**Compact six-axis collaborative arm for rental**

**Who and why**
- A rental firm places arms in small factories, for weeks or months, to load machines and assemble parts.
- Its customers have no room for a fence. Its units are moved often, get knocked and are repaired at its depot.

**What it must do**
- Carry 5 kg, with the load's centre up to 100 mm ahead of the tool flange or off its axis.
- Reach 900 mm from the base axis to the wrist centre.
- Joint speeds from base to flange: 370, 260, 410, 550, 550 and 820°/s.
- Turn at least ±150° at the base and in the forearm.
- Repeat a position within 0.05 mm.
- Notice people on every side before it touches them.
- Hold its pose when power is cut.

**Limits**
- At most 50 kg, so that two people can lift it.
- Moving arm at most 300 mm wide, to pass machine doors.
- Nothing along the arm that can catch on a fixture.
- Dry indoor use, IP40. ISO 10218-1 applies.

**Fits**
- Tools: ISO 9409-1-50-4-M6, with 24 V, 2 A and CAN available near the tool.
- The firm's stands: four M10 screws and two 8 mm pins on a 150 mm circle.
- Our control box: 320 V servo power, 24 V and CAN, through one plug.

**Service**
- The depot swaps a drive or a length of cable without rewiring the rest.
- A damaged outer cover is replaced with the arm on its stand.

**Business**
- 150 arms a year. A premium product: uptime counts for more than price.
- We are a robot builder with assembly, test and machining in house. Suppliers offer sheet metal, welding, forging, extrusion, every common casting method, moulding, printing, composites, electronics and drive components.

**Design reasoning**

## What a stretched arm asks of its joints

I split the reach into a 25 mm shoulder offset, a 440 mm upper arm, and a forearm of 435 mm with a 40 mm offset: 25 + 440 + √(435² + 40²) = 902 mm. The flange lies another 135.7 mm out.

The worst lift is the level, stretched arm. With the load's centre 100 mm ahead of the flange, the payload alone puts 5 × 9.81 × 1.11 = 54 N m on the shoulder (J2). With estimated link weights the total is 168 N m there and 64 N m at the elbow (J3). With the wrist bent square, J4 and J5 each see about 13 N m.

Swinging at 370°/s, the flange moves at 6.46 rad/s × 1.04 m = 6.7 m/s. That decides how people are sensed and how the base axis stops.

## Fitting the drives inside 300 mm

| Choice | Taken | Rejected, and why |
|---|---|---|
| Shoulder | J2 drive inside the arm's hub, between two cheeks | Drive outside a cheek: a drum 128 mm long would stand out and catch on fixtures |
| Cable path at J2, J3 | Hollow trunnion on the idle side | Hollow reducer: the size 32 unit has a 147 mm flange, too large for a 140 mm hub |
| J5 motor | 150 mm back, with a belt | Servo on the J5 axis: 128 mm long, in a 94 mm slot |
| Sensing | 60 GHz radar behind plastic | Capacitive skin: 100 mm of range leaves 15 ms at 6.7 m/s |

The fork also gives J2, J3 and J5 a second bearing across the link. The price is three reducers housed to order: the gear maker puts standard cup sets into bodies of 115, 90 and 64 mm diameter. J1, J4 and J6 use hollow catalogue units.

## Six drives

Strain wave gears suit the repeatability target and the short space. Frameless motors, brakes and encoders sit in line behind them, except at J5.

| Axis | Motor × ratio × efficiency | Rated | Needed |
|---|---|---|---|
| J1 | 2.7 × 50 × 0.7 | 94 N m | acceleration only |
| J2 | 2.7 × 100 × 0.65 | 175 N m | 168 N m |
| J3 | 1.25 × 80 × 0.65 | 65 N m | 64 N m |
| J4 | (0.75 − 0.36 drag) × 50 × 0.9 | 17.5 N m | 13 N m |
| J5 | 0.48 × 50 × 0.69 | 16.5 N m | 13 N m |
| J6 | limited by its gear | 6.9 N m | 5 × 9.81 × 0.1 = 4.9 N m |

J1 takes 50:1 because 80:1 would need 370 × 80 / 6 = 4,930 rpm, too fast for its hollow unit. At 50:1 it turns at 3,080 rpm.

The catalogue units' own bearings carry 580, 187 and 74 N m of tilt at J1, J4 and J6. I estimate at most 340, 95 and 25 N m.

The J2 output is tied to its cheek by eight M5 screws on a 108 mm circle. At the 333 N m peak each must hold 333 / 0.054 / 8 = 770 N by friction.

Spring-applied brakes hold the pose. J2 has 3 × 100 = 300 N m against 168, J3 1.5 × 80 = 120 against 64, J4 0.8 × 50 = 40 against 13, J5 0.5 × 50 = 25 against 13, and J6 0.4 × 50 = 20 against 4.9.

## Running into the end of travel

J1 carries the most energy, about 340 J by estimate. A lug under the fork pushes a slider into a block of aluminium foam. The block crushes at 22 MPa × 15.5 × 22 mm = 7.5 kN and, with the drive off, stops the arm in about 45 mm. It is then renewed. A drive still pushing with 210 / 0.094 = 2.2 kN makes that 64 of 83 mm, too deep for foam: the block must grow, or the torque be cut first.

J2, J3 and J5 have pins that meet polyurethane buffers in a groove. The J2 pin, 20 mm thick with a 15 mm bore, holds peak torque plus the arm's weight: (333 + 168) / 0.055 = 9.1 kN, 9.5 mm out, bends it with 161 of the 235 MPa that S235 bears. The J3 pin sees 4.2 kN × 9 mm / 170 mm³ = 222 MPa, too near yield: it needs a stronger steel. J4 and J6 rely on monitored limits.

## Cables through turning joints

Eight cables rise through a 24.5 mm tube in J1. The harness passes 37 mm liners in the trunnions and a 17.5 mm tube in J4. Beyond J4 it lies in a loose coil that winds and unwinds.

The tightest twist is at J3: 105° over 147 mm, or 714° a metre. I set the limit at 800.

Slim 12 mm plugs pass the J4 tube, so the harness parts at the upper arm and again at the forearm. At the base, six axes of nine poles plus two cables of four make 62, which fits one 64-pole connector.

Leads at 320 V stay inside the links or under screwed covers. The snap-on shells hold only 24 V boards.

## A skin that radar sees through

Fourteen radar boards look outward from eight shells. At 60 GHz a wave in this plastic is about 5 / √2.8 = 3.0 mm long, so a 3 mm wall reflects little. The paint has no metal flake. Ball studs let the shells snap off; hood and chin also have two screws each.

Six gold contacts on the forearm supply the tool. This keeps wires out of J6, but leaves a short gripper lead across the wrist.

## Making 150 a year

| Pieces | Material | Process and what it asks |
|---|---|---|
| Base, fork, cheek covers, upper arm, elbow, wrist | A356 | Sand cast, then milled: at least 1.5° draft, and 3 mm between moving pieces and cast faces |
| Forearm frame, servo plate | 6061 | Milled |
| Collar, motor housings, drive flanges, trunnions, centring rings, tool hub | 6061 | Turned: related seats in one chucking where possible |
| Connector plate, strips, stop keeper | 6061 | Laser cut |
| Tool flange; stop lug, slider | 7075 | Turned; milled |
| Stop pins of J2 and J3; rotor shafts | S235; C45 | Milled; turned |
| Eight shells; windows | PC-ABS; PC | Moulded: 3 mm shell walls, bosses along the pull |
| Inner covers, saddle, sleeve, clamps, rails, liners, caps | PA12 | Sintered, no tooling |
| Cable tubes | Acetal | Turned |
| Sensor and hub boards | FR4 | Reflowed |

Sand patterns suit 150 of each casting a year better than die-casting tools. Moulds are harder to justify at this number, but thermoformed sheet would lack the bosses for sockets and boards, and a rental fleet will keep ordering shells.

Reducers, motors, brakes, encoders, bearings, belt, connectors and foam are bought.

## Building it up and taking it apart

1. Build each frameless drive on the bench, with its lead and plug.
2. Fit connector plate, collar, J1 stop and J1 drive to the base, then the fork.
3. Put the J2 drive into the upper arm, set the arm into the fork, and screw both sides.
4. Do the same with the elbow and its two drives.
5. Add forearm frame, J5 reducer, wrist, J6 drive and tool flange, then the J5 motor and belt.
6. Join the harness, close the covers, snap on the shells and calibrate.

A frameless drive is exchanged whole. For J2 the arm must first come out of the fork, and for J3 the elbow from between its prongs. Dowels and gauge-pin holes restore the zero positions.

## Against the brief

The model that follows has no safety-rated path from radar to drives, no tool lead through the wrist and no closed covers on its sensor boards. All three hold up its release, as do the J1 block and the J3 pin.

| Target | Verdict |
|---|---|
| 5 kg, 100 mm out | To be tested: on estimated weights J2 needs 168 of 175 N m, J3 64 of 65 |
| 900 mm reach | Met: 902 mm |
| Joint speeds | To be tested; motors turn at 3,080 to 6,830 rpm |
| ±150° at base and forearm | Met: ±170° and ±190° |
| 0.05 mm repeatability | To be tested |
| Notices people on every side | Missed until the path from radar to drives is safety-rated; the view to every side is to be tested. J1 has a peak of 210 N m and needs 340 / 210 = 1.6 rad to stop, or 1.7 m at the flange, so the arm must slow as the radar sees someone come near; this costs cycle time. To be worked out: a second channel that checks each radar, a safe protocol on the sensor bus, and the distance at which slowing starts |
| Holds pose without power | Met: at least 1.7 times the load on J2 to J6 |
| 50 kg | Met: 44.5 kg |
| 300 mm width | Met: 270 mm over the arm shells |
| Nothing to catch | Missed at the wrist if the gripper needs power; elsewhere to be tested: the forearm shells stand out 25 mm beside the hood, and must slope there if they catch. The tool lead must go on through J5 and the hollow J6 drive to the flange; 360° each way asks 360 / 800 = 0.45 m of free lead, for which room has to be found |
| IP40, ISO 10218-1 | IP40 is missed at the sensor boards: the forearm shells lie 2 mm apart, where a 1 mm wire must not enter, so the boards need closed covers. The rest is to be tested; ISO 10218-1 also waits for the radar's safety-rated path |
| Tool flange, tool supply, stand, control box | Met: four M6 on 50 mm; 24 V, 2 A and CAN on the forearm; four M10 and two 8 mm pins on 150 mm; one plug, 62 of 64 poles |
| Drive and cable swap | Met: whole drives, but J5 as motor or reducer; plugs at the links |
| Cover swap on the stand | To be tested for the chin, which goes on before the elbow; met for the others, though the wrist sleeve needs the tool hub off first. The saddle cover draws out under the upper arm: 43 mm high, it lifts over 21 mm of cables, and the hub leaves 374 − 70 − 223 = 81 mm above the fork's floor |
| Premium price level, uptime | Not costed; gear life and knocks in moving are to be worked out |

Besides the J1 block and the J3 pin, three weak spots remain. At full stretch J2 and J3 have almost no continuous reserve, and load their gears above the rated 137 and 63 N m, though within the 216 and 87 N m allowed on average. The links must be weighed, and the motors enlarged if they fall short. The pins at J2 and J3 do not survive a full-speed run, so the monitored limits have to prevent one. With people nearby they must be safety-rated, which the model doesn't show and the buyer has yet to confirm: the control box has to compare both channels of each encoder, and let a joint go only as fast as it can still be stopped short of its pin. This costs speed near the ends of travel, and is to be tested before release. The twist life of the harness at J3 is unproven, and needs a cycle test.

design.py (build123d, millimetres) builds the pieces and their assembly, and ends with product, the parts list, where each made piece names the folder of its shop programs. Its other words: bodies: what moves as one, the first standing still; joins: how the copies of a body hold; joints: a tree, each at 0 in the pose drawn; couples: gears, screws, belts and cables; cables: drawn only; order: each copy with the way it comes from, and how far; show: about six seconds of the product at work; stands: false if it is held, hung or bolted down; mounted: what a wall, door or bench holds; yearly: how many are made in a year; spec: the ratings, loads, sizes and flows of such a product; drives: what moves each axis; tools: tool points with their payload; unit: two parts of one bought reducer or screw; tolerances: datums, sizes and fits that matter, by piece. Part 1 of 4:

FILE: design.py
"""Mantis a six-axis arm of 5 kg payload and 900 mm reach, in shells that carry its range sensors."""

import math
from bisect import bisect
from collections import namedtuple
from functools import cache
from itertools import accumulate

from build123d import *


# ---------------------------------------------------------------- axes
J2_HEIGHT, J2_AHEAD = 374, 25
UPPER_ARM, ELBOW_OFFSET, FOREARM, WRIST_TO_FLANGE = 440, 40, 435, 135.7
J1_ANGLE, J2_ANGLE = 64, 107
RANGES = {"J1": (-170, 170), "J2": (-30, 175), "J3": (-45, 165), "J4": (-190, 190), "J5": (-110, 110), "J6": (-360, 360)}
POSE = {"J1": J1_ANGLE, "J2": J2_ANGLE, "J3": 0, "J4": 0, "J5": 0, "J6": 0}

# Each link has its own frame: x forward, y to the robot's left, z up.
BASE = Rot(0, 0, -J1_ANGLE)
FORK = Location()
ARM = Pos(J2_AHEAD, 0, J2_HEIGHT) * Rot(0, 90 - J2_ANGLE, 0)
ELBOW = ARM * Pos(0, 0, UPPER_ARM)
FORE = ELBOW * Pos(0, 0, ELBOW_OFFSET)
WRIST = FORE * Pos(FOREARM, 0, 0)
UP, DOWN, AHEAD, BACK, LEFT, RIGHT = (0, 0, 1), (0, 0, -1), (1, 0, 0), (-1, 0, 0), (0, 1, 0), (0, -1, 0)

WALL = 3  # of the moulded shells and the saddle
ROOT_R = WALL / 3  # round the foot of each boss in a shell
CAST_WALL = 6
CAST_GAP = 3  # the least that a moving piece keeps from a face that is left as cast, twice the foundry's tolerance
DRAFT, MOULD_DRAFT = 1.5, 1  # degrees, on castings and on mouldings
LEAD_IN = 0.5  # chamfer of bores and spigots
BREAK, CAST_BREAK = 0.4, 1  # off a cut edge that a hand meets, and off one between a cut face and a cast skin
SLIP, BEARING_FIT = 0.03, 0.01  # off and on a shaft's diameter
PIN_PLAY, PIN_GRIP = 0.02, 0.02  # on the reamed hole of a pin that is bonded or slips in, and off that of one that is pressed
PITCH = {3: 0.5, 4: 0.7, 5: 0.8, 6: 1, 8: 1.25, 10: 1.5}
CLEAR = {3: 3.4, 4: 4.5, 5: 5.5, 6: 6.6, 8: 9}
HEAD = {3: 5.5, 4: 7, 5: 8.5, 6: 10, 8: 13}  # ISO 4762


# ---------------------------------------------------------------- places, outlines and holes
def facing(at, way):
    """A place at a point, with its z along way."""
    return Location(Plane(at, x_dir=UP if way[0] else AHEAD, z_dir=way))


def pitched(x, z, angle, y=0):
    """A place whose z leans by angle from upright toward +x."""
    return Pos(x, y, z) * Rot(0, angle, 0)


def bolt_circle(place, pcd, count, start=0):
    return [place * Rot(0, 0, start + 360 * k / count) * Pos(pcd / 2, 0, 0) for k in range(count)]


def round_about(place, d, count, start=0):
    """Places on a cylinder of diameter d, looking outward."""
    return [at * Rot(0, 90, 0) for at in bolt_circle(place, d, count, start)]


def raised(places, by):
    return [at * Pos(0, 0, by) for at in places]


def outline(corners, plane=Plane.XY):
    """A face through corners (u, v) or (u, v, radius)."""
    wire = Wire.make_polygon([(c[0], c[1], 0) for c in corners])
    face = Face(wire)
    for u, v, radius in (c for c in corners if len(c) > 2):
        face = face.fillet_2d(radius, [min(face.vertices(), key=lambda p: math.hypot(p.X - u, p.Y - v))])
    return plane * face


def slab(face, start, end, way):
    """The face drawn out along way, from start to end."""
    return Solid.extrude(face.moved(Location(Vector(way) * start)), Vector(way) * (end - start))


def spun(corners, place=Location()):
    """A solid of revolution about z, through corners (r, z) or (r, z, radius)."""
    return place * Solid.revolve(outline(corners, Plane.XZ), 360, Axis.Z)


def rod(d, start, end, place=Location()):
    return place * Solid.make_cylinder(d / 2, end - start, Plane.XY.offset(start))


def tube(d, bore, start, end, inner=0, outer=0):
    """inner, outer: the chamfers of its bore and of its rim."""
    r, b = d / 2, bore / 2
    corners = [(b, start + inner), (b + inner, start), (r - outer, start), (r, start + outer), (r, end - outer), (r - outer, end), (b + inner, end), (b, end - inner)]
    return spun(list(dict.fromkeys(corners)))


def block(x0, x1, y0, y1, z0, z1):
    return Solid.make_box(x1 - x0, y1 - y0, z1 - z0, Plane((x0, y0, z0)))


def rounded_box(x0, x1, y0, y1, radius):
    return [(x0, y0, radius), (x1, y0, radius), (x1, y1, radius), (x0, y1, radius)]


def sector(inner, outer, half, start, end):
    """A piece of a ring about z, which reaches half degrees to each side of x."""
    return Rot(0, 0, -half) * Solid.revolve(outline([(inner, start), (outer, start), (outer, end), (inner, end)], Plane.XZ), 2 * half, Axis.Z)


def rim_break(d, z, half=180, way=1):
    """What a chamfer takes off a lower edge of diameter d, for half degrees to each side of x; way: -1 in a bore."""
    near, far = d / 2 - way * CAST_BREAK, d / 2 + way * CAST_BREAK
    return Rot(0, 0, -half) * Solid.revolve(outline([(near, z), (far, z), (far, z + 2 * CAST_BREAK)], Plane.XZ), 2 * half, Axis.Z)


def arc_slot(r, width, start, end, plane=Plane.XY):
    """A face with round ends, along an arc from the angle start to the angle end."""
    with BuildSketch(plane, mode=Mode.PRIVATE) as slot:
        SlotArc(Edge.make_circle(r, start_angle=start, end_angle=end), width)
    return slot.sketch.face()


def oblong(length, width, z=0):
    side = (length - width) / 2
    return Pos(0, 0, z) * Wire([Edge.make_line((-side, -width / 2), (side, -width / 2)), Edge.make_three_point_arc((side, -width / 2), (length / 2, 0), (side, width / 2)),
                Edge.make_line((side, width / 2), (-side, width / 2)), Edge.make_three_point_arc((-side, width / 2), (-length / 2, 0), (-side, -width / 2))])


def dish(size, low, high, flare, place=Location()):
    """An oblong of that size at low, which widens upward by an angle."""
    grow = 2 * (high - low) * math.tan(math.radians(flare))
    return place * Solid.make_loft([oblong(*size, low), oblong(size[0] + grow, size[1] + grow, high)], ruled=True)


def fall(length, angle=DRAFT):
    return length * math.tan(math.radians(angle))


def drafted(face, way, length, angle=DRAFT):
    """The face drawn out from a parting plane, narrowing by the draft."""
    return Solid.extrude_taper(face if face.normal_at().dot(Vector(way)) > 0 else -face, Vector(way) * length, angle)


# A row of like holes, each entering along -z of its place. kind: drill, sink (drilled and countersunk), tap (blind), tap through,
# ream, bore (a seat with a lead-in) or spot (milled, with a flat floor). above: how far it also cuts over its place; mouth: the chamfer of one that lies open.
Holes = namedtuple("Holes", "kind d depth places above mouth", defaults=[0, 0])


def hole_profile(h):
    r = h.d / 2
    mouth = [(r + h.mouth, 0), (r, -h.mouth)] if h.mouth else [(r, h.above)]
    if h.kind == "tap":
        core = r - PITCH[h.d] / 2
        return [*mouth, (r, -h.depth), (core, -h.depth), (core, -h.depth - 3 * PITCH[h.d]), (0, -h.depth - 3 * PITCH[h.d])]
    if h.kind == "bore":
        return [(r + LEAD_IN, 0), (r, -LEAD_IN), (r, -h.depth), (0, -h.depth)]
    if h.kind == "sink":
        cone = 1.12 * round(h.d - 0.4) + 0.1
        return [(cone, h.above + 0.01), (cone, 0), (r, r - cone), (r, -h.depth), (0, -h.depth)]
    return [*mouth, (r, -h.depth), (0, -h.depth)]


def drill(*rows):
    """Cuts rows of holes from the part that is being built."""
    for h in rows:
        side = hole_profile(h)
        cutter = spun([(0, side[0][1]), *side])
        add([at * cutter for at in h.places], mode=Mode.SUBTRACT)


def threads_of(*rows):
    """The tapped holes of a bought unit, as the parts list wants them."""
    return [{"male": False, "d": h.d, "pitch": PITCH[h.d], "from": spot(at), "to": spot(at * Pos(0, 0, -h.depth))} for h in rows if h.kind.startswith("tap") for at in h.places]


def spot(place):
    return [round(v, 4) for v in place.position]


def heading(frame, way=UP):
    return [round(v, 7) for v in (frame * Pos(*way)).position - frame.position]


# ---------------------------------------------------------------- lofted bodies
def section(x, y0, y1, z0, z1, n, mid, slope, side):
    """The outline across X at x: y0 to y1 wide at height mid, z0 to z1 high. n: 2 an ellipse, 3 full, 6 nearly square; (above, below) if they differ. Both halves lean in from mid by slope, the draft."""
    y, half, edges = (y0 + y1) / 2, (y1 - y0) / 2, []
    for high, power in zip((z1 - mid, z0 - mid), n if isinstance(n, tuple) else (n, n)):
        if abs(high) < 1e-6:
            edges.append(Edge.make_line((x, y1, mid), (x, y0, mid)))
            continue
        lean = min(slope * abs(high), 0.6 * half)
        turns = [k * math.pi / 400 for k in range(401)]
        rise = [abs(math.sin(t)) ** (2 / power) if 0 < k < 400 else 0 for k, t in enumerate(turns)]
        fine = [Vector(x, y + (half - lean * r) * math.copysign(abs(math.cos(t)) ** (2 / power), math.cos(t)), mid + high * r) for t, r in zip(turns, rise)]
        run = [0, *accumulate((b - a).length for a, b in zip(fine, fine[1:]))]
        spots = [(bisect(run, s := run[-1] * k / 12) - 1, s) for k in range(1, 12)]
        points = [fine[0], *(fine[i] + (fine[i + 1] - fine[i]) * ((s - run[i]) / (run[i + 1] - run[i])) for i, s in spots), fine[-1]]
        ways = [Vector(0, -lean, way * high).normalized() * (run[-1] / 12) for way in (1, -1)]
        edges.append(Edge.make_spline(points, ways, parameters=list(range(13)), scale=False))
    return Wire([edges[side < 0], Edge.make_line((x, y0, mid), (x, y1, mid))] if side else edges)


def rounded(s, depth, how):
    """Rows that close the end s over depth: a "dome", a barrel about "y" or "z" (which narrows at its tip, for draft), or "flat" with an edge of that radius."""
    x, y0, y1, z0, z1, n, mid = s
    y, out = (y0 + y1) / 2, []
    for f in (0.12, 0.2, 0.3, 0.4, 0.5, 0.6, 0.7, 0.8, 0.87, 0.93, 0.97, 0.99, 1):
        fy, fz = {"dome": (f, f), "y": (1, f), "z": (f, 1 - (1 - f) ** 4 * 1.3), "flat": (1, 1)}[how]
        edge = abs(depth) * (1 - f) * (how == "flat")
        out.append((x + depth * (1 - math.sqrt(1 - f * f)), y + (y0 - y) * fy + edge, y + (y1 - y) * fy - edge, mid + (z0 - mid) * fz + edge, mid + (z1 - mid) * fz - edge, n, mid))
    return out


def even(rows):
    """Rows at even steps, on curves that pass through the given ones and never overshoot them: a loft through uneven sections bulges."""
    flat = [(*r[:5], *(r[5] if isinstance(r[5], tuple) else (r[5], r[5])), r[6]) for r in rows]
    steps = [math.hypot(b[0] - a[0], max(abs(v - u) for u, v in zip(a[1:5], b[1:5]))) for a, b in zip(flat, flat[1:])]
    rates = [[(v - u) / h for u, v in zip(a, b)] for a, b, h in zip(flat, flat[1:], steps)]
    slopes = [rates[0], *([2 * p * q / (p + q) if p * q > 0 else 0 for p, q in zip(a, b)] for a, b in zip(rates, rates[1:])), rates[-1]]
    out, count = [], min(max(round(sum(steps) / 15), 20), 40)
    for i in range(count):
        s, k = i * sum(steps) / (count - 1), 0
        while k < len(steps) - 1 and s > steps[k]:
            s, k = s - steps[k], k + 1
        t, h = s / steps[k], steps[k]
        r = [(1 + 2 * t) * (1 - t) ** 2 * a + t * (1 - t) ** 2 * h * p + t * t * (3 - 2 * t) * b + t * t * (t - 1) * h * q for a, b, p, q in zip(flat[k], flat[k + 1], slopes[k], slopes[k + 1])]
        out.append((*r[:5], (r[5], r[6]), r[7]))
    return out


def laid(rows, wall, start, end, past):
    rows = [(*r[:5], r[5] if len(r) > 5 else 2.5, r[6] if len(r) > 6 else (r[3] + r[4]) / 2) for r in rows]
    if wall:
        slope = lambda k, i: (rows[min(k + 1, len(rows) - 1)][i] - rows[max(k - 1, 0)][i]) / (rows[min(k + 1, len(rows) - 1)][0] - rows[max(k - 1, 0)][0])
        rows = [(r[0], *(r[i] + wall * math.hypot(1, slope(k, i)) * (1 if i % 2 else -1) for i in range(1, 5)), *r[5:]) for k, r in enumerate(rows)]
    for way, how in ((1, start), (-1, end)):
        first, rest = (rows[0], rows[1:]) if way > 0 else (rows[-1], rows[-2::-1])
        first = (first[0] + way * (wall if how else -past * bool(wall)), *first[1:])
        rows = ((rounded(first, way * max(how[0] - wall, 1), how[1]) if how else [first]) + rest)[::way]
    return even(rows)


def body(rows, wall=0.0, start=None, end=None, side=0, past=1.0, draft=1.5, at=Plane.XY):
    """A smooth solid along X through rows (x, y0, y1, z0, z1, n, mid); n and mid may be left off; mid = z0 (a flat bottom) is for solid bodies with square or dome ends only.
    start, end: (depth, "dome", "y", "z" or "flat") closes that end inside the first or last x, round or with an edge radius, and the next row lies further in than depth; None cuts it square and leaves it open.
    With wall: the room inside, which runs past an open end. side: 1 or -1 gives only what lies above or below mid; a room then reaches 1 past it, so that a half shell is the one less the other. at: where X, Y and Z lie."""
    rows = [(*r[:6], r[6] - side * bool(wall)) for r in laid(rows, wall, start, end, past)]
    near = [(rows[max(k - 1, 0)], rows[min(k + 1, len(rows) - 1)]) for k in range(len(rows))]
    steep = [min(math.hypot(1, max(abs(b[1] - a[1]), abs(b[2] - a[2])) / (b[0] - a[0])), 4) for a, b in near]
    return Solid.make_loft([at * section(*r, math.tan(math.radians(draft)) * s, side) for r, s in zip(rows, steep)])


# ---------------------------------------------------------------- outer shapes
SIDE = Plane(origin=(0, 0, 0), x_dir=AHEAD, z_dir=RIGHT)  # a link seen from its right: u forward, v up

# base and collar
FOOT_D, NECK_D = 184, 204
COLLAR_D, COLLAR_LOW, COLLAR_TOP = 244, 162, 208
BOX_BACK, BOX_W, BOX_TOP, BOX_BLEND = 152, 130, 158, 16

# fork
FORK_D, FORK_LOW, FORK_FLOOR, FORK_BLEND, FORK_EDGE = 216, 209, 223, 28, 2
CHEEK_IN, CHEEK_SEAT, CHEEK_R = 74, 88, 69
CHEEK_WAIST = [(76, 306, 120), (72, 274, 70), (80, 246, 40), (80, FORK_LOW - 8)], [(-80, FORK_LOW - 8), (-80, 246, 30), (-48, 284, 60)]  # front edge downward, rear edge upward
CHEEK_TAPER, CHEEK_WALL, CHEEK_EDGE = 3.5, 3.5, 3
CHEEK_CROWN = [(205, 108), (235, 110), (265, 150), (295, 300), (325, 700), (355, 900), (385, 900), (415, 900), (445, 900)]  # height, radius in plan

# upper arm: rows along it of (z, left, right, rear, front, fullness, widest line)
HUB_D, HUB_END = 140, 72
PRONG_IN, PRONG_SEAT, CROTCH = 60, 73, 290
DRIVE_PRONG_IN, DRIVE_PRONG_SEAT, PRONG_KNEE = 85, 99, 352  # under its shell the right prong leans out round the drive of J3
ARM_AT = Plane(origin=(0, 0, 0), x_dir=UP, z_dir=AHEAD)
ARM_ROWS = [(z, -left, right, rear, front, n, 0) for z, left, right, rear, front, n in [
    (20, 63, 63, -62, 62, 6), (48, 62, 62, -65, 54, 6), (80, 59, 59, -68, 40, 6), (115, 58, 58, -72, 35, 6), (200, 61, 61, -76, 36, 6),
    (250, 66, 68, -75, 36, 7), (285, 70, 76, -74, 37, 8), (360, 72, 101, -70, 56, 9), (425, 72, 103, -68, 67, 9), (508, 72, 103, -68, 68, 9)]]
SHELL_RIM = 62
SHELL_AT = Plane(origin=(0, SHELL_RIM, 0), x_dir=UP, z_dir=LEFT)
SHELL_ROWS = [(z, rear, front, -high, high, n, 0) for z, rear, front, high, n in [
    (85, -102, 55, 51, 3), (135, -105, 56, 54, 3), (215, -108, 58, 60, 2.9), (285, -109, 65, 66, 2.7), (360, -107, 75, 71, 2.7), (435, -105, 89, 73, 2.8), (543, -105, 93, 73, 2.9)]]
SHELL_ENDS = dict(start=(36, "dome"), end=(98, "dome"))
FRONT_AT = Plane(origin=(38, 0, 0), x_dir=UP, z_dir=AHEAD)
FRONT_ROWS = [(z, -w, w, 2 * rim - high, high, 5, rim) for z, w, rim, high in [(94, 49, 2, 28), (130, 51, 0, 30), (230, 52, 0, 33), (298, 52, 1, 34)]]
FRONT_ENDS = dict(start=(14, "flat"), end=(40, "dome"))
REAR_AT = Plane(origin=(-70, 0, 0), x_dir=UP, z_dir=BACK)
REAR_ROWS = [(z, -w, w, 2 * rim - high, high, 4.5, rim) for z, w, rim, high in [(64, 54, 7, 33), (110, 56, 7, 39), (220, 57, 7, 45), (284, 57, 7, 45)]]
REAR_ENDS = dict(start=(28, "dome"), end=(36, "dome"))

# elbow: outlines seen from the right, about J3
BARREL_D, BARREL_END, NOSE_END = 120, PRONG_IN - CAST_GAP, 143
ELBOW_ROWS = [(x, low, high, -w, w, n, 0) for x, low, high, w, n in [
    (-20, -30, 52, 50, 4), (10, -44, 78, 52, 4), (45, -38, 94, 53, 4), (85, -21, 97, 54, 3.2), (115, -17, 97, 55, 2.6), (152, -17, 97, 55, 2.4)]]
HOOD_W, HOOD_EDGE = 56, 16
HOOD_LINE = [(143, 60), (141, 134, 20), (88, 157, 70), (-66, 127, 70), (-139, 34, 70), (-141, -40)]
HOOD_ROOM = [(200, 114), (55, 114, 40), (-20, 70, 40), (-63, 22, 30), (-68, -2), (-200, -2), (-200, -60), (200, -60)]  # where the hood is not
CHIN_W, CHIN_EDGE = 51, 10
CHIN_LINE = [(-141, 30), (-139, -60, 50), (-70, -122, 80), (20, -114, 80), (127, -35, 12), (129, 30)]
CHIN_ROOM = [(-200, -8), (-66, -8), (-56, -48, 40), (0, -70, 50), (52, -50, 40), (88, -22, 30), (200, -22), (200, 60), (-200, 60)]

# forearm: rows along J4 of (x, right, left, low, high, fullness, widest line)
FORE_ROWS = [(x, -w, w, -low, high, (n, under), mid) for x, w, low, high, n, under, mid in [
    (144, 81, 71, 74, 3.8, 3.4, 0), (175, 86, 75, 80, 3.8, 3.2, 0), (230, 98, 76, 86, 3.5, 2.9, 0), (290, 112, 71, 86, 3.2, 2.7, 0), (340, 118, 65, 83, 3, 2.7, 2),
    (390, 110, 58, 78, 3, 3, 4), (428, 100, 53, 72, 3.1, 3.4, 5), (501, 100, 52, 70, 3.1, 3.4, 6)]]
FORE_ENDS = dict(start=(13, "flat"), end=(66, "dome"))
FORE_GAP, FORE_CUTOUT, FORE_SEAM = 53, 346, 2  # half the slot for the wrist, where it begins, the gap between the shells
FORE_CORNER = 6  # inside
SCOOP, SCOOP_EDGE = [(342, -140), (360, -117, 20), (398, -92, 22), (520, -80), (520, -140)], 10

# wrist
WRIST_R, WRIST_RIGHT, WRIST_LEFT = 53, 44, 38
NOSE_D, SLEEVE_START, SLEEVE_END, SLEEVE_D = 82, 51, 109, (94, 100)
TOOL_HUB_D, TOOL_HUB_END = 101, 127


def cheek_outline(inset=0):
    front, rear = CHEEK_WAIST
    r = CHEEK_R - inset
    top = [(J2_AHEAD - r, J2_HEIGHT + r, r - 0.01), (J2_AHEAD + r, J2_HEIGHT + r, r - 0.01), (J2_AHEAD + r, J2_HEIGHT - 20, r)]
    return top + [(x - inset, *rest) for x, *rest in front] + [(x + inset, *rest) for x, *rest in rear]


@cache
def cheek_body(inset=0):
    """The left cheek: its outline, under a face that is flat at the hub and round at the foot."""
    out, sections = FORK_D / 2 - inset, []
    for z, radius in CHEEK_CROWN:
        side = out - radius + inset + math.sqrt((radius - inset) ** 2 - 98 ** 2)
        crown = Edge.make_three_point_arc((-98, side, z), (0, out, z), (98, side, z))
        sections.append(Wire([crown, *Wire.make_polygon([(98, side, z), (98, 20, z), (-98, 20, z), (-98, side, z)], close=False).edges()]))
    rims = [outline(cheek_outline(inset + taper), SIDE.offset(-y)).outer_wire() for y, taper in ((CHEEK_IN - 20, -CHEEK_TAPER / 2), (CHEEK_IN + 40, CHEEK_TAPER))]
    rim, low = CHEEK_IN + (0.1 if inset else 0.2), FORK_LOW + inset
    cheek = (Solid.make_loft(rims, ruled=True) & Solid.make_loft(sections)).solid()
    if not inset:
        face = max(cheek.faces().filter_by(lambda f: f.center().Y > CHEEK_SEAT), key=lambda f: f.area)
        cheek = cheek.fillet(CHEEK_EDGE, face.edges().filter_by(lambda e: e.center().Z > FORK_LOW))
    return cheek & slab(outline([(rim, low), (rim + 50, low + fall(50)), (rim + 50, 500), (rim, 500)], Plane.YZ), -150, 150, AHEAD)


def padded(line, half, edge, inset=0):
    """An outline seen from the side, drawn out to each side and rounded at its edges."""
    face = outline(line, SIDE)
    if inset:
        face = Face(face.outer_wire().offset_2d(-inset, kind=Kind.INTERSECTION))
    side, rise = half - inset, math.copysign(200, line[2][1])
    lean = fall(200, MOULD_DRAFT)
    solid = slab(face, -80, 80, LEFT) & slab(outline([(-side - lean, -rise), (side + lean, -rise), (side - lean, rise), (lean - side, rise)], Plane.YZ), -200, 200, AHEAD)
    ends = [Vector(line[k][0], 0, line[k][1]) for k in (0, -1)]
    across = Edge.make_line(*ends)
    rims = [e for e in solid.edges() if abs(e.center().Y) > 1 and across.distance_to((e.center().X, 0, e.center().Z)) > inset + 1]
    return solid.fillet(edge - inset, rims)


@cache
def fore_body(wall=0):
    ramp = outline([(x - wall * 0.3, y + wall, *r) for x, y, *r in SCOOP])
    rear = FORE_ROWS[0][0] + wall - 0.5
    back = spun([(0, 100), (130, 100), (130, rear + fall(130)), (0, rear)], facing((0, 0, 0), AHEAD))
    pod = body(FORE_ROWS, wall, draft=0, **FORE_ENDS).cut(slab(ramp, -100, 100, UP), back).solid()
    if wall:  # the inside corner at the rear wall
        pod = pod.fillet(FORE_CORNER, pod.faces().filter_by(GeomType.CONE)[0].edges().filter_by(GeomType.BSPLINE))
    scoop = pod.faces().filter_by(lambda f: f.geom_type != GeomType.BSPLINE and f.center().Y < -FORE_GAP and f.center().X > SCOOP[0][0])
    return pod.fillet(SCOOP_EDGE - wall, [e for f in scoop for e in f.edges() if e.geom_type != GeomType.LINE])


# ---------------------------------------------------------------- drives
# A reducer is built along z: its flange seats on z = 0 and its output looks up. Motor, brake and encoder hang under its input end, which is their z = 0.
class Gear(namedtuple("Gear", "size flange thick pcd count m body depth stub rise out_d out_pcd out_count out_m shaft bore in_d in_pcd in_m grams stock")):
    """A closed strain wave unit with its own crossed roller bearing and seals. stub: how far the input end stands out; stock: it is a hollow catalogue unit."""

    pilot = property(lambda s: s.shaft + 5 if s.stock else s.size + 8)
    motor_at = property(lambda s: Pos(0, 0, -s.depth - s.stub))
    lift = property(lambda s: HOUSING_FLANGE * s.stock)  # of its flange over the link's seat
    seat_d = property(lambda s: SLEEVES[s.size] if s.stock else s.body)

    def flange_places(self, mount):
        return bolt_circle(mount, self.pcd, self.count, 180 / self.count)

    def dowel_place(self, mount):
        return mount * Pos(self.pcd / 2, 0, 0)

    def pin_places(self, way, count=2):
        return bolt_circle(facing((0, 0, 0), way), self.in_pcd, count)

    def output_places(self, face):
        return bolt_circle(face, self.out_pcd, self.out_count, 180 / self.out_count)


Motor = namedtuple("Motor", "d stack winding gap_d bore torque grams")


class Drive(namedtuple("Drive", "gear motor case tie_pcd tie_m tie_length bearing brake brake_torque ring hollow")):
    socket = property(lambda s: s.hollow == s.gear.bore)  # the rotor shaft is as wide inside as the reducer, and is centred round its input end
    bush = property(lambda s: LEAD_BUSHES[s.motor.d > 50])
    stack_top = property(lambda s: -s.motor.winding)
    stack_end = property(lambda s: s.stack_top - s.motor.stack)
    bearing_top = property(lambda s: s.stack_end - s.motor.winding)
    case_end = property(lambda s: s.bearing_top - 1 - s.bearing[2])
    brake_end = property(lambda s: s.case_end - s.brake)
    lead_r = property(lambda s: round((s.motor.d + s.motor.gap_d) / 4))
    brake_seat = property(lambda s: s.bearing[0] - 1)
    flat = property(lambda s: s.brake_seat / 2 - BRAKE_FLAT)
    ring_seat = property(lambda s: s.bearing[0] - 3)
    back = property(lambda s: facing((0, 0, s.brake_end), DOWN))
    reader_at = property(lambda s: s.back * Pos(s.ring / 2 + 0.4 + POD[0] / 2, 0, 0))
    clamp_at = property(lambda s: s.back * Pos(-s.lead_r, 0, 0))
    earth_at = property(lambda s: s.back * Pos(0, -s.lead_r, 0) * Rot(0, 0, 180))
    cap_screws = property(lambda s: [Rot(0, 0, turn) * Pos(s.ring / 2 + 6.5, 0, 0) for turn in (65, 115)])
    bush_at = property(lambda s: facing((-s.lead_r, 0, s.case_end), DOWN))

    def ties(self, z, way):
        return bolt_circle(facing((0, 0, z), way), self.tie_pcd, 4, 45)


POD = (9, 24, 6)  # the encoder's reader, and the clamp of the drive's lead
POD_SCREWS = [Pos(0, y, 0) for y in (-8, 8)]
AIR_GAP, SPIGOT, LEAD_HOLE, EDGE = 0.6, 4.5, 5, 0.3
DRIVE_PINS, BRAKE_FLAT = {3: (2.5, 3.5), 4: (3.4, 4.6)}, 0.8  # thread and shank: two pins drive the reducer, a flat the brake
Bush = namedtuple("Bush", "d bore length wires")  # round three phases, the stack's earth lead and the thermistor pair; wires: the circle that they need
LEAD_BUSHES = Bush(4, 3, 7, 2.8), Bush(5.5, 4.5, 7, 3.5)  # for the cores of 1.1 of J6, and for the other drives with cores to 1.3
WINDING_RIM, WINDING_CAP = 2.6, 0.4  # the caps are the solid insulation between end windings and housing
HOUSING_FLANGE, SLEEVES = 4, {32: 123, 20: 78, 14: 58}  # a catalogue unit sits in a sleeve of its motor housing, and its screws hold both
DOWELS = {3: 8, 4: 8, 5: 12, 8: 20}  # diameter and length; each is pressed into its link by half
# J1, J4 and J6 are hollow units from the catalogue; their bearings carry 580, 187 and 74 N m of tilt, against at most 340, 95 and 25.
HOLLOW_32 = Gear(32, 147, 11, 132, 12, 5, 115, 32.5, 7, 25, 97, 72, 12, 5, 44, 36, 54, 45, 4, (3060, 900, 400), True)
GEAR_20 = Gear(20, 95, 8, 84, 12, 3, 74, 25.5, 6, 19, 62, 46, 8, 4, 26, 21, 34, 27.5, 3, (938, 276, 120), True)
GEAR_14 = Gear(14, 74, 7, 64, 8, 3, 54, 26, 6.5, 19, 45, 34, 8, 3, 18, 14, 27, 20.5, 3, (483, 142, 74), True)
# No catalogue unit fits the hub of 140, the barrel of 120 or the forearm's prong. For J2, J3 and J5 the gear maker houses its standard full-length cup sets
# (110 x 37.8, 85 x 31.8 and 60 x 27.9 without their hubs) in bodies of 115, 90 and 64, as in its own units; the idle bearing across each fork takes the tilt.
# Output flange with its threads + set + back wall with the input bearing: 11 + 37.8 + 7.2 = 56, 10 + 31.8 + 9.2 = 51 and 7 + 27.9 + 6.1 = 41 long.
GEAR_32 = Gear(32, 131, 10, 124, 16, 4, 115, 32, 3, 24, 84, 72, 12, 5, 17, 36, 54, 45, 4, (2500, 650, 200), False)
GEAR_25 = Gear(25, 110, 9, 100, 12, 4, 90, 36, 3, 15, 72, 57, 12, 4, 14, 29, 42, 34.5, 3, (1200, 300, 90), False)
GEAR_17 = Gear(17, 84, 7, 74, 8, 3, 64, 30, 14, 11, 54, 40, 12, 3, 8, 0, 8, 0, 0, (590, 143, 25), False)  # its input shaft stands out for the pulley
INPUT_HUB = 9  # the length of the hub by which a rotor shaft drives a housed set
DRIVE_32 = Drive(GEAR_32, Motor(85, 26, 5.5, 63, 51, 2.7, (346, 168, 212)), 102, 93.5, 4, 70, (40, 52, 7), 16, 3, 51, 30)
DRIVE_J1 = DRIVE_32._replace(gear=HOLLOW_32, tie_length=25)  # all but reducer and housing is shared with J2
DRIVE_25 = Drive(GEAR_25, Motor(70, 18, 5, 51, 40, 1.25, (181, 90, 115)), 84, 77, 3, 60, (30, 42, 7), 13, 1.5, 41, 22)
DRIVE_20 = Drive(GEAR_20, Motor(70, 10, 5, 51, 40, 0.75, (89, 103, 72)), 77.5, 72, 3, 20, (30, 42, 7), 13, 0.8, 41, 21)
DRIVE_14 = Drive(GEAR_14, Motor(50, 8, 4, 35, 26, 0.25, (53, 30, 34)), 57.5, 51, 3, 16, (20, 32, 7), 12, 0.4, 26, 9)
RATIOS = {"J1": 50, "J2": 100, "J3": 80, "J4": 50, "J5": 50, "J6": 50}
SHAFT_KEY, SHAFT_KEY_SUNK = (10, 2, 2), 1.2  # DIN 6885, in both shafts of the J5 belt


def seat_holes(gear, mount, bore, tap, kind="tap"):
    """What a link has for a drive: the pilot bore, the threads, and the dowel that clocks it."""
    seat = mount * Pos(0, 0, -gear.lift)
    return [Holes("bore", gear.seat_d, bore, [seat]), Holes(kind, gear.m, tap, gear.flange_places(seat)), Holes("ream", 3 - PIN_GRIP, DOWELS[3] / 2 + 0.5, [gear.dowel_place(seat)])]


def reducer_holes(gear, drive=None):
    if not drive:
        return [Holes("tap through", gear.m, gear.thick, gear.flange_places(facing((0, 0, 0), DOWN)))]
    rows = [Holes("drill", CLEAR[gear.m], gear.thick, gear.flange_places(Pos(0, 0, gear.thick)))]
    if gear.stock:
        return rows
    reach = drive.tie_length + drive.brake_end - gear.stub
    return rows + [Holes("tap through", drive.tie_m, reach + 1.5 * PITCH[drive.tie_m], drive.ties(-gear.depth, DOWN)), Holes("drill", 3.1, gear.thick, [gear.dowel_place(Pos(0, 0, gear.thick))])]


def output_holes(gear):
    return [Holes("tap", gear.out_m, (1.5 if gear.stock else 1.6) * gear.out_m, gear.output_places(Pos(0, 0, gear.rise)))]


def input_holes(gear):
    return [Holes("tap through", gear.in_m, gear.in_m + 0.5, [gear.motor_at * at for at in gear.pin_places(DOWN, 6)])] if gear.bore else []


def key_body(place, grow=0):
    """A key along z of its place, in a shaft of the belt."""
    length, wide, high = SHAFT_KEY
    seat = place * facing((SHAFT_KEY_SUNK - PULLEY_BORE / 2, 0, 0), BACK)
    return seat * Solid.extrude(Face(oblong(length + grow, wide + grow)), (0, 0, high))


@cache
def make_reducer_housing(gear, drive=None):
    g, core, well = gear, gear.shaft / 2 + 0.3, gear.out_d / 2 + 0.3
    hub, floor = g.in_d / 2 + 0.3, INPUT_HUB + 0.3 - g.depth - g.stub
    spigot = drive and not g.stock
    back = [(core, floor), (hub, floor), (hub, -g.depth - 2), (drive.motor.d / 2 - 0.5, -g.depth - 2), (drive.motor.d / 2, -g.depth - 1.5), (drive.motor.d / 2, -g.depth)] if spigot else [(core, -g.depth)]
    rim, top = (g.body / 2, g.rise - 1) if g.stock else (well + 5, min(g.thick + g.m, g.rise - 3))
    with BuildPart() as housing:
        revolve(outline([*back, (g.body / 2 - 1, -g.depth), (g.body / 2 - 0.015, 1 - g.depth), (g.body / 2 - 0.015, 0), (g.flange / 2, 0), (g.flange / 2, g.thick), (rim, g.thick),
                         (rim, top), (well, top), (well, 2), (core, 2)], Plane.XZ), Axis.Z)
        drill(*reducer_holes(gear, drive))
    return housing.part


@cache
def make_reducer_output(gear):
    g, r, way = gear, gear.out_d / 2 - SLIP / 2, gear.shaft / 2 + 0.3
    middle = [(way, g.rise - 2)] if g.stock else [(0, g.rise - 2), (0, g.rise - 4), (way, g.rise - 4)]
    with BuildPart() as output:
        revolve(outline([(way, 2.3), (r, 2.3), (r, g.rise - 0.4), (r - 0.4, g.rise), (g.pilot / 2, g.rise), (g.pilot / 2, g.rise - 2), *middle], Plane.XZ), Axis.Z)
        drill(*output_holes(gear))
    return output.part


@cache
def make_reducer_input(gear):
    end = -gear.depth - gear.stub
    with BuildPart() as shaft:
        if gear.stock:
            add([tube(gear.shaft, gear.bore, end, gear.rise + 1, inner=EDGE), tube(gear.in_d, gear.bore + 1, end, -gear.depth - 1)])
        elif gear.bore:
            add([rod(gear.shaft, end, gear.rise - 4.5), rod(gear.in_d, end, end + INPUT_HUB)])
            drill(Holes("bore", gear.bore, SPIGOT + 0.5, [facing((0, 0, end), DOWN)]))
        else:
            add(rod(gear.shaft, end, gear.rise - 4.5))
            add(key_body(J5_KEY_AT, SLIP), mode=Mode.SUBTRACT)
        drill(*input_holes(gear))
    return shaft.part


@cache
def make_drive_pin(m):
    thread, plain = DRIVE_PINS[m]
    with BuildPart() as pin:
        revolve(outline([*shank(m, thread), (m / 2, plain - EDGE), (m / 2 - EDGE, plain), (0, plain)], Plane.XZ), Axis.Z)
        add(block(-m, m, -0.25, 0.25, plain - 1, plain), mode=Mode.SUBTRACT)
    return pin.part


@cache
def make_stator(drive):
    m = drive.motor
    with BuildPart() as stack:
        add(tube(m.d, m.gap_d, drive.stack_end, drive.stack_top, outer=EDGE))
        with Locations((0, 0, drive.stack_top - m.stack / 2)), PolarLocations(m.gap_d / 2, 18):
            Box(2.4, 1.2, m.stack, mode=Mode.SUBTRACT)  # slot mouths
    return stack.part


@cache
def make_windings(drive):
    m = drive.motor
    inner, outer = m.gap_d / 2 + 1.3, m.d / 2 - WINDING_RIM
    with BuildPart() as windings:
        for z, way in ((drive.stack_top, 1), (drive.stack_end, -1)):
            tip = z + way * m.winding
            revolve(outline([(inner, z), (outer, z), (outer, tip, 1.4), (inner, tip, 1.4)], Plane.XZ), Axis.Z)
    return windings.part


@cache
def make_winding_caps(drive):
    m = drive.motor
    inner, outer = m.gap_d / 2 + 1.3, m.d / 2 - WINDING_RIM
    with BuildPart() as caps:
        for z, way in ((drive.stack_top, 1), (drive.stack_end, -1)):
            tip, top = z + way * m.winding, z + way * (m.winding + WINDING_CAP)
            revolve(outline([(outer, z), (outer + WINDING_CAP, z), (outer + WINDING_CAP, top), (inner, top), (inner, tip), (outer, tip)], Plane.XZ), Axis.Z)
        drill(Holes("drill", drive.bush.bore, drive.bearing[2] + 1, [drive.bush_at]))
    return caps.part


@cache
def make_rotor(drive):
    m = drive.motor
    with BuildPart() as rotor:
        add(tube(m.gap_d - 2 * AIR_GAP, m.bore, drive.stack_end - 2, drive.stack_top + 2, inner=EDGE))
        with Locations((0, 0, drive.stack_top - m.stack / 2)), PolarLocations(m.gap_d / 2 - AIR_GAP, 20):
            Box(4, 0.6, m.stack + 4, mode=Mode.SUBTRACT)  # between the magnets
    return rotor.part


def rotor_shaft_profile(d):
    spigot, collar, seat = (d.gear.bore - SLIP) / 2, d.motor.bore / 2 + 2, (d.motor.bore - SLIP) / 2
    journal, brake, ring = (d.bearing[0] + BEARING_FIT) / 2, (d.brake_seat - SLIP) / 2, (d.ring_seat - SLIP) / 2
    top, end, c = SPIGOT, d.brake_end - POD[2], 0.4
    cup = (d.gear.in_d + SLIP) / 2
    nose = [(d.hollow / 2, 0), (cup, 0), (cup, top - c), (cup + c, top), (collar, top)] if d.socket else [(d.hollow / 2, top), (spigot - c, top), (spigot, top - c), (spigot, 0), (collar, 0)]
    return [*nose, (collar, d.stack_top + 2), (seat, d.stack_top + 2),
            (seat, d.stack_end - 2 + c), (seat - c, d.stack_end - 2), (journal + 1.3, d.stack_end - 2), (journal + 1.3, d.bearing_top), (journal, d.bearing_top),
            (journal, d.case_end - 0.5), (brake, d.case_end - 1), (brake, d.brake_end - 0.5 + c), (brake - c, d.brake_end - 0.5), (ring, d.brake_end - 0.5),
            (ring, end + c), (ring - c, end), (d.hollow / 2, end)]


def rotor_shaft_holes(d):
    return [Holes("ream", d.gear.in_m, DRIVE_PINS[d.gear.in_m][1] + 0.4, d.gear.pin_places(UP))]


@cache
def make_rotor_shaft(drive):
    with BuildPart() as shaft:
        revolve(outline(rotor_shaft_profile(drive), Plane.XZ), Axis.Z)
        add(block(drive.flat, drive.case, -20, 20, drive.brake_end - 1, drive.case_end - 1), mode=Mode.SUBTRACT)
        drill(*rotor_shaft_holes(drive))
    return shaft.part


def motor_housing_profile(d):
    """From its top down the outside, and up the inside."""
    g, seat, race = d.gear, d.motor.d / 2 + 0.025, d.bearing[1] / 2 + 0.01
    pot = [(d.case / 2, d.case_end), (race + LEAD_IN, d.case_end), (race, d.case_end + LEAD_IN), (race, d.bearing_top - 1 - EDGE), (race + EDGE, d.bearing_top - 1),
           (seat - 1.8, d.bearing_top - 1), (seat - 1.8, d.stack_end), (seat, d.stack_end)]
    if not g.stock:
        return [(seat + EDGE, g.stub), (d.case / 2, g.stub), *pot, (seat, g.stub - EDGE)]
    top, floor, bore, sleeve = g.depth + g.stub, g.stub - 1, g.body / 2 + 0.01, (g.seat_d - SLIP) / 2
    shoulder = min(LEAD_IN, sleeve - d.case / 2)
    outside = [(bore + LEAD_IN, top), (g.flange / 2, top), (g.flange / 2, top - g.lift), (sleeve, top - g.lift), (sleeve, floor - 4 + LEAD_IN), (sleeve - shoulder, floor - 4), (d.case / 2, floor - 4)]
    return list(dict.fromkeys([*outside, *pot, (seat, floor - EDGE), (seat + EDGE, floor), (bore, floor), (bore, top - LEAD_IN)]))


def motor_housing_holes(d):
    g, lead = d.gear, Holes("drill", d.bush.d, d.bearing[2], [d.bush_at])
    if not g.stock:
        return [Holes("drill", CLEAR[d.tie_m], g.stub - d.case_end, d.ties(d.case_end, DOWN)), lead]
    top = Pos(0, 0, g.depth + g.stub)
    return [Holes("tap", d.tie_m, d.tie_length - d.brake + 1.5 * PITCH[d.tie_m], d.ties(d.case_end, DOWN)), lead,
            Holes("drill", CLEAR[g.m], g.lift, g.flange_places(top)), Holes("drill", 3.1, g.lift, [g.dowel_place(top)])]


@cache
def make_motor_housing(drive):
    with BuildPart() as housing:
        revolve(outline(motor_housing_profile(drive), Plane.XZ), Axis.Z)
        drill(*motor_housing_holes(drive))
    return housing.part


@cache
def make_lead_bush(size):
    with BuildPart() as bush:
        add(tube(size.d - SLIP, size.bore, -size.length, 0))
    return bush.part


def brake_holes(d):
    return [Holes("drill", CLEAR[d.tie_m], d.brake, d.ties(d.brake_end, DOWN)), Holes("drill", LEAD_HOLE, d.brake, [d.clamp_at]), Holes("tap", 4, 5.6, [d.earth_at]),
            Holes("tap", 3, 5, [pod * at for pod in (d.reader_at, d.clamp_at) for at in POD_SCREWS] + [d.back * at for at in d.cap_screws])]


@cache
def make_brake_body(drive):
    d, core, race = drive, drive.bearing[0] / 2 + 2.5, drive.bearing[1] / 2 - 0.02
    with BuildPart() as brake:
        revolve(outline([(race - 2, d.case_end + 0.8), (race, d.case_end + 0.8), (race, d.case_end), (d.case / 2, d.case_end), (d.case / 2, d.brake_end), (core, d.brake_end), (core, d.case_end - 5.2),
                         (d.lead_r - 3.2, d.case_end - 5.2), (d.lead_r - 3.2, d.case_end - 1.8), (race - 2, d.case_end - 1.8)], Plane.XZ), Axis.Z)
        drill(*brake_holes(drive))
    return brake.part


@cache
def make_brake_disc(drive):
    d = drive
    with BuildPart() as disc:
        add(tube(d.brake_seat + 5, d.brake_seat, d.brake_end + 2, d.case_end - 1))
        add(tube(2 * d.lead_r - 7.4, d.brake_seat, d.case_end - 5, d.case_end - 2))
        add(rod(d.brake_seat + 1, d.brake_end + 2, d.case_end - 1.2) & block(d.flat + SLIP, d.case, -20, 20, d.brake_end, d.case_end))
    return disc.part


@cache
def make_encoder_ring(drive):
    with BuildPart() as ring:
        add(tube(drive.ring, drive.ring_seat, drive.brake_end - POD[2], drive.brake_end - 0.5, inner=EDGE))
    return ring.part


CAP_GAP, CAP_WALL, CAP_FOOT = 0.8, 1.2, 2


@cache
def make_encoder_cap(drive):
    """It keeps the harness off the turning ring, and steadies the end of a cable tube."""
    inner, under, way = drive.ring / 2 + CAP_GAP, POD[2] + CAP_GAP, drive.hollow / 2 - 0.4
    with BuildPart() as cap:
        with BuildSketch():
            with Locations(*(at * Pos(-2, 0, 0) for at in drive.cap_screws)):
                SlotCenterToCenter(4, 7)
            Circle(inner + CAP_WALL / 2, mode=Mode.SUBTRACT)
        extrude(amount=CAP_FOOT)
        revolve(outline([(inner, 0), (inner + CAP_WALL, 0), (inner + CAP_WALL, under + CAP_WALL, 1), (way, under + CAP_WALL), (way, under), (inner, under)], Plane.XZ), Axis.Z)
        add(slab(outline([(0, 0), (40, -25), (40, 25)]), 0, under, UP), mode=Mode.SUBTRACT)  # for the reader
        drill(Holes("drill", CLEAR[3], CAP_FOOT, raised(drive.cap_screws, CAP_FOOT)))
    return cap.part


def pod_body():
    with BuildPart() as pod:
        extrude(outline(rounded_box(-POD[0] / 2, POD[0] / 2, -POD[1] / 2, POD[1] / 2, 1.5)), POD[2])
        drill(Holes("drill", CLEAR[3], POD[2], raised(POD_SCREWS, POD[2])), Holes("spot", 6, 3, raised(POD_SCREWS, POD[2])))
    return pod.part


@cache
def make_encoder_reader():
    return pod_body()


LEAD_WAY = (4.6, 4)  # smaller than any drive's lead, whose loose cores it squeezes


@cache
def make_lead_clamp():
    wide, high = LEAD_WAY
    with BuildPart() as clamp:
        add(pod_body())
        add(block(-POD[0], LEAD_HOLE / 2, -wide / 2, wide / 2, 0, high), mode=Mode.SUBTRACT)
    return clamp.part


# The leads of J1 to J3 end in a plug outside the drive's casting. Plug and socket, 2 x 5 poles of 3 mm pitch, are drawn mated along x, between their boots.
# The lug is on the drive's half, so the harness's half, 18 over its corners, passes the tube of J1.
PLUG_BODY, PLUG_END, PLUG_LUG = (25, 16, 8), 20.5, 2
PLUG_SCREWS = [Pos(x, 11.5, 0) for x in (-6.5, 6.5)]


@cache
def make_drive_plug():
    length, wide, high = PLUG_BODY
    with BuildPart() as plug:
        Box(*PLUG_BODY, align=(Align.CENTER, Align.CENTER, Align.MIN))
        add([block(-7, 5, -2, 2, high, high + 3), block(-10, 10, wide / 2, wide / 2 + 7, 0, PLUG_LUG)])  # the latch and the lug
        for way in (-1, 1):
            loft([outline(rounded_box(-half, half, high / 2 - tall, high / 2 + tall, 2), Plane.YZ.offset(way * x)) for x, half, tall in ((length / 2, wide / 2, high / 2), (PLUG_END, 3.4, 3.4))], ruled=True)
        drill(Holes("drill", CLEAR[3], PLUG_LUG, raised(PLUG_SCREWS, PLUG_LUG)))
    return plug.part


def plug_holes(places, kind="tap", depth=6):
    return Holes(kind, 3, depth, [plug * at for plug in places for at in PLUG_SCREWS])


# The leads of J4 to J6 and of the tool part at slim plugs, which pass the tube of J4 one after the other. They are drawn mated along x, and lie in a rail of clips.
SLIM_D, SLIM_BODY, SLIM_END = 12, 16, 25
RAIL_AXIS, RAIL_W, RAIL_ARCH, RAIL_FOOT, CLIP_WALL, CLIP_BARB = 14, 10, 6, 2, 1.2, 0.4
RAIL_CLIPS, RAIL_SCREWS = [Pos(0, y, RAIL_AXIS) for y in (-24, -8, 8, 24)], [Pos(9.5, y, 0) for y in (-25, 25)]


@cache
def make_slim_plug():
    r = SLIM_D / 2
    half = [(SLIM_END, 0), (SLIM_END, 3.2), (SLIM_BODY + 2, r - 1), (SLIM_BODY, r - 1), (SLIM_BODY, r)]
    with BuildPart() as plug:
        revolve(outline([*half, *((-x, y) for x, y in reversed(half))]), Axis.X)
    return plug.part


@cache
def make_plug_rail():
    r, leg = SLIM_D / 2, RAIL_SCREWS[1].position.Y
    mouth = r - CLIP_BARB
    lip = math.sqrt(r * r - mouth * mouth)
    with BuildPart() as rail:
        with BuildSketch(Plane.YZ):
            with Locations((0, RAIL_ARCH)):
                Rectangle(2 * leg + 7, RAIL_FOOT, align=(Align.CENTER, Align.MIN))
            with Locations((-leg, 0), (leg, 0)):
                Rectangle(7, RAIL_ARCH, align=(Align.CENTER, Align.MIN))
            with Locations(*((at.position.Y, RAIL_AXIS) for at in RAIL_CLIPS)):
                Circle(r + CLIP_WALL)
                Circle(r, mode=Mode.SUBTRACT)
                Polygon((mouth, lip), (r + CLIP_WALL, lip + 3), (r + CLIP_WALL, 9), (-r - CLIP_WALL, 9), (-r - CLIP_WALL, lip + 3), (-mouth, lip), align=None, mode=Mode.SUBTRACT)  # the lead-in
        extrude(amount=RAIL_W / 2, both=True)
        add([at * block(-RAIL_W / 2, 4, -3.5, 3.5, 0, RAIL_FOOT) for at in RAIL_SCREWS])
        drill(Holes("drill", CLEAR[3], RAIL_FOOT, raised(RAIL_SCREWS, RAIL_FOOT)))
    return rail.part


CENTRING, TUBE_FLANGE = 2, 2  # a ring stands this far in the output's recess and in the link's, under the flange of the cable tube


def centring_ring_profile(g):
    outer, inner = (g.pilot - SLIP) / 2, g.shaft / 2 + 0.5
    return [(inner, CENTRING), (outer - EDGE, CENTRING), (outer, CENTRING - EDGE), (outer, EDGE - CENTRING), (outer - EDGE, -CENTRING), (inner, -CENTRING)]


@cache
def make_centring_ring(gear):
    with BuildPart() as ring:
        revolve(outline(centring_ring_profile(gear), Plane.XZ), Axis.Z)
    return ring.part


def cable_tube_profile(d):
    g, outside, end = d.gear, d.hollow / 2 - 0.75, d.brake_end - POD[2] - 3
    inside, top = outside - (1 if d.socket else 2), g.depth + g.stub + g.rise + CENTRING + TUBE_FLANGE
    return [(inside + 0.8, top), (g.pilot / 2 - 0.1, top), (g.pilot / 2 - 0.1, top - TUBE_FLANGE), (outside, top - TUBE_FLANGE), (outside, end), (inside, end), (inside, top - 0.8)]


@cache
def make_cable_tube(drive):
    with BuildPart() as liner:
        revolve(outline(cable_tube_profile(drive), Plane.XZ), Axis.Z)
    return liner.part


# The output of J2 and of J3 is tied to its fork by a flange that goes in from outside; z = 0 is its seat.
class Flange(namedtuple("Flange", "gear spigot reach turns dowel")):
    """reach: from its seat to the output; turns, dowel: the angles of its screws in the fork, and of the dowel between two of them."""

    d = property(lambda s: s.spigot + 5 * s.gear.out_m + 5)

    def circle(self, seat, turns=None):
        return [seat * Rot(0, 0, turn) * Pos((self.spigot + 3 * self.gear.out_m + 1) / 2, 0, 0) for turn in turns or self.turns]

    def dowel_place(self, seat):
        return self.circle(seat, [self.dowel])[0]


J2_OUTPUT, J3_OUTPUT = 79, DRIVE_PRONG_IN - CAST_GAP  # to the right of the middle
FLANGE_32 = Flange(GEAR_32, 92, CHEEK_SEAT - J2_OUTPUT, tuple(range(165, 376, 30)), 210)  # no screw lies over the channel in the cheek
FLANGE_25 = Flange(GEAR_25, 72, DRIVE_PRONG_SEAT - J3_OUTPUT, tuple(45 * k + 22.5 for k in range(8)), 225)
FLANGE_THICK, FLANGE_WEB = 6, 9.5
COVER_SPOTS = [(-41, 0), (41, 0), (0, 56)]  # the right cheek cover's screws, about J2


def drive_flange_profile(f):
    g = f.gear
    rim, spigot, boss, dish, c = f.d / 2, (f.spigot - SLIP) / 2, (g.pilot - SLIP) / 2, g.out_pcd / 2 - g.out_m - 3, LEAD_IN
    return [(0, FLANGE_WEB - f.reach), (dish, FLANGE_WEB - f.reach), (dish, FLANGE_THICK), (rim - c, FLANGE_THICK), (rim, FLANGE_THICK - c), (rim, 0), (spigot, 0), (spigot, c - f.reach),
            (spigot - c, -f.reach), (boss, -f.reach), (boss, -f.reach - 1.4), (boss - 0.4, -f.reach - 1.8), (0, -f.reach - 1.8)]

def drive_flange_holes(f):
    g, face = f.gear, Pos(0, 0, FLANGE_THICK)
    rows = [Holes("spot", HEAD[g.out_m] + 1, FLANGE_THICK + f.reach - FLANGE_WEB, g.output_places(face)), Holes("drill", CLEAR[g.out_m], FLANGE_THICK + f.reach, g.output_places(face)),
            Holes("drill", CLEAR[g.out_m], FLANGE_THICK, f.circle(face)), Holes("ream", 5 + PIN_PLAY, FLANGE_THICK + 1, [f.dowel_place(face)])]
    if f is FLANGE_32:
        rows += [Holes("tap", 3, 8, [face * Pos(*at) for at in COVER_SPOTS[:2]]), Holes("tap through", 3, FLANGE_THICK, [face * Pos(*COVER_SPOTS[2])])]
    return rows


@cache
def make_drive_flange(size):
    with BuildPart() as flange:
        revolve(outline(drive_flange_profile(size), Plane.XZ), Axis.Z)
        drill(*drive_flange_holes(size))
    return flange.part


# The idle side of J2, J3 and J5: a hollow trunnion in a thin bearing, and a pin that meets buffers at the ends of a groove. z = 0 is the trunnion's seat.
IDLE_BEARING, IDLE_REACH = (50, 65, 7), 16
IDLE_SEAT = IDLE_BEARING[1] + SLIP  # the outer ring is bonded
IDLE_JOURNAL = IDLE_BEARING[0] - SLIP  # nothing can back the inner ring, so the trunnion slides in by hand, on a low-strength retaining compound, and no force passes the balls
TRUNNION_D, TRUNNION_THICK, TRUNNION_SPIGOT, TRUNNION_BORE, TRUNNION_PCD = 80, 5, 54, 42, 68
IDLE_PLAY, OVERTRAVEL = 0.5, 3  # mm at the trunnion's shoulder, which takes up the widths of fork and link; degrees past the range
# The pin and the groove that it runs in. head: the length and width of a pin's head, which lies sunk in its link; m, span: its two screws; bore: the hollow of its shank.
Stop = namedtuple("Stop", "r pin length sunk width depth head m span bore", defaults=[None, 0, 0, 0])
STOPS = {"J2": Stop(55, 20, 28, 0, 21, 13, (48, 24), 5, 34, 15), "J3": Stop(48, 12, 28, 0, 13, 13, (38, 15), 4, 25), "J5": Stop(41, 8, 20, 0.5, 9, 5)}
STOP_HEAD, STOP_PLAY = 5, 0.1  # the thickness of a head, and what comes off head and shank
LINER_BORE, LINER_PLAY = 37, 0.4


def trunnion_circle(seat, start=0):
    return bolt_circle(seat, TRUNNION_PCD, 6, start)


def trunnion_profile():
    spigot, journal, bore, end = (TRUNNION_SPIGOT - SLIP) / 2, IDLE_JOURNAL / 2, TRUNNION_BORE / 2, -IDLE_REACH - IDLE_BEARING[2]
    shoulder = IDLE_PLAY - IDLE_REACH
    return [(bore + 3, TRUNNION_THICK), (TRUNNION_D / 2 - LEAD_IN, TRUNNION_THICK), (TRUNNION_D / 2, TRUNNION_THICK - LEAD_IN), (TRUNNION_D / 2, 0), (spigot, 0), (spigot, shoulder + 0.4),
            (spigot - 0.4, shoulder), (journal, shoulder), (journal, end + LEAD_IN), (journal - LEAD_IN, end), (bore + 1.5, end), (bore, end + 1.5), (bore, TRUNNION_THICK - 3)]


TRUNNION_JACKS = trunnion_circle(Pos(0, 0, TRUNNION_THICK), 30)  # screws in these threads push it out of its bearing, with about 1.2 kN each
TRUNNION_HOLES = [Holes("drill", CLEAR[4], TRUNNION_THICK, trunnion_circle(Pos(0, 0, TRUNNION_THICK))), Holes("tap through", 4, TRUNNION_THICK, TRUNNION_JACKS)]
MASTER_D = 5  # a gauge pin goes through a reamed hole of one link into the next when the axis stands at its setting angle


@cache
def make_trunnion():
    with BuildPart() as trunnion:
        revolve(outline(trunnion_profile(), Plane.XZ), Axis.Z)
        drill(*TRUNNION_HOLES)
    return trunnion.part


@cache
def make_trunnion_liner():
    """An open sleeve with round lips: the bundle turns in it freely, and touches no metal."""
    bore, r, end = LINER_BORE / 2, (TRUNNION_BORE - LINER_PLAY) / 2, -IDLE_REACH - IDLE_BEARING[2]
    with BuildPart() as liner:
        revolve(outline([(bore, end, 2), (r, end), (r, TRUNNION_THICK - 2.8), (r + 2.8, TRUNNION_THICK), (r + 2.8, TRUNNION_THICK + 1), (bore, TRUNNION_THICK + 1, 4.5)], Plane.XZ), Axis.Z)
    return liner.part


def stop_screws(stop):
    return [Pos(way * stop.span / 2, 0, 0) for way in (-1, 1)]


def stop_pin_holes(stop):
    return [Holes("sink", CLEAR[stop.m], STOP_HEAD, stop_screws(stop))] + [Holes("spot", stop.bore, stop.length - STOP_HEAD - 3, [facing((0, 0, -stop.length), DOWN)])] * bool(stop.bore)


@cache
def make_stop_pin(stop):
    with BuildPart() as pin:
        extrude(Face(oblong(*(v - STOP_PLAY for v in stop.head))), STOP_HEAD, dir=DOWN)
        add(rod(stop.pin - STOP_PLAY, -stop.length, 0))
        chamfer(pin.edges().group_by(Axis.Z)[0], LEAD_IN)
        drill(*stop_pin_holes(stop))
    return pin.part


def stop_pocket(stop, place):
    return place * slab(Face(oblong(*stop.head)), -STOP_HEAD, 0, UP)


def stop_seat_holes(stop, place, thick):
    floor = place * Pos(0, 0, -STOP_HEAD)
    return [Holes("ream", stop.pin, thick - STOP_HEAD + 1, [floor]), Holes("tap through", stop.m, thick - STOP_HEAD, [floor * at for at in stop_screws(stop)])]


def about_joint(joint, angle, y, x=0, z=0):
    """A place on the circle of a level joint's stop, at an angle from forward toward up, looking outward, with its x along the circle."""
    side = math.copysign(1, y)
    return facing((x, y, z), (0, side, 0)) * Rot(0, 0, -side * angle) * Pos(STOPS[joint].r, 0, 0) * Rot(0, 0, 90)


PIN_ANGLES = {"J2": -107.5, "J3": -62, "J5": 180}  # so that the grooves of J2 and J3 leave a gap where the harness goes on


def groove_ends(joint):
    stop, (low, high), zero = STOPS[joint], RANGES[joint], 90 * (joint == "J2")
    past = OVERTRAVEL + math.degrees((stop.pin + stop.width) / 2 / stop.r)
    return PIN_ANGLES[joint] - (high - zero) - past, PIN_ANGLES[joint] - (low - zero) + past


def stop_groove(joint, y, wall=0):
    """The groove in a face at y, or the wall round it."""
    stop = STOPS[joint]
    return slab(arc_slot(stop.r, stop.width + 2 * wall, *groove_ends(joint), SIDE.offset(-y)), 0, stop.depth + wall, RIGHT if y > 0 else LEFT)


def bearing_holes(face):
    return [Holes("bore", IDLE_SEAT, IDLE_BEARING[2], [face]), Holes("spot", IDLE_BEARING[1] - 5, 10, [face])]


# ---------------------------------------------------------------- standard parts
def hexagon(flats, start, end):
    return slab(outline([(flats / math.sqrt(3) * math.cos(k * math.pi / 3), flats / math.sqrt(3) * math.sin(k * math.pi / 3)) for k in range(6)]), start, end, UP)


KEY = {3: 2.5, 4: 3, 5: 4, 6: 5, 8: 6}
TOOTHED_WASHER = 0.5


def shank(m, length):
    return [(0, -length), (0.38 * m, -length), (m / 2, 0.12 * m - length)]


@cache
def make_cap_screw(m, length):
    with BuildPart() as screw:
        revolve(outline([*shank(m, length), (m / 2, 0), (HEAD[m] / 2, 0), (HEAD[m] / 2, 0.9 * m), (0.45 * HEAD[m], m), (0, m)], Plane.XZ), Axis.Z)
        add(hexagon(KEY[m], 0.45 * m, m), mode=Mode.SUBTRACT)
    return screw.part


@cache
def make_countersunk_screw(m, length):
    with BuildPart() as screw:
        revolve(outline([*shank(m, length), (m / 2, -0.62 * m), (1.12 * m, 0), (0, 0)], Plane.XZ), Axis.Z)
        add(hexagon(KEY[m] - 0.5, -0.44 * m, 0), mode=Mode.SUBTRACT)
    return screw.part


@cache
def make_button_screw(m, length):
    with BuildPart() as screw:
        revolve(outline([*shank(m, length), (m / 2, 0), (0.95 * m, 0), (0.95 * m, 0.1 * m), (0.7 * m, 0.4 * m), (0.4 * m, 0.55 * m), (0, 0.55 * m)], Plane.XZ), Axis.Z)
        add(hexagon(KEY[m] - 0.5, 0.22 * m, m), mode=Mode.SUBTRACT)
    return screw.part


@cache
def make_set_screw(m, length):
    with BuildPart() as screw:
        revolve(outline([*shank(m, length), (m / 2, 0), (0, 0)], Plane.XZ), Axis.Z)
        add(hexagon(m / 2, -m / 2, 0), mode=Mode.SUBTRACT)
    return screw.part


@cache
def make_tapping_screw(d=2.9, length=9.5):
    with BuildPart() as screw:
        revolve(outline([(0, -length), (0.3, -length), (d / 2, 2.3 - length), (d / 2, 0), (2.75, 0), (2.75, 1.4), (1.8, 2.4), (0, 2.4)], Plane.XZ), Axis.Z)
        add([block(-1.4, 1.4, -0.35, 0.35, 1, 3), block(-0.35, 0.35, -1.4, 1.4, 1, 3)], mode=Mode.SUBTRACT)
    return screw.part


@cache
def make_toothed_washer():
    with BuildPart() as washer:
        with BuildSketch():
            Circle(4)
            Circle(2.15, mode=Mode.SUBTRACT)
            with PolarLocations(4, 11):
                Rectangle(2, 0.6, mode=Mode.SUBTRACT)
        extrude(amount=TOOTHED_WASHER)
    return washer.part


@cache
def make_dowel(d, length):
    with BuildPart() as pin:
        Cylinder(d / 2, length, align=(Align.CENTER, Align.CENTER, Align.MIN))
        chamfer(pin.edges().filter_by(GeomType.CIRCLE), d / 10)
    return pin.part
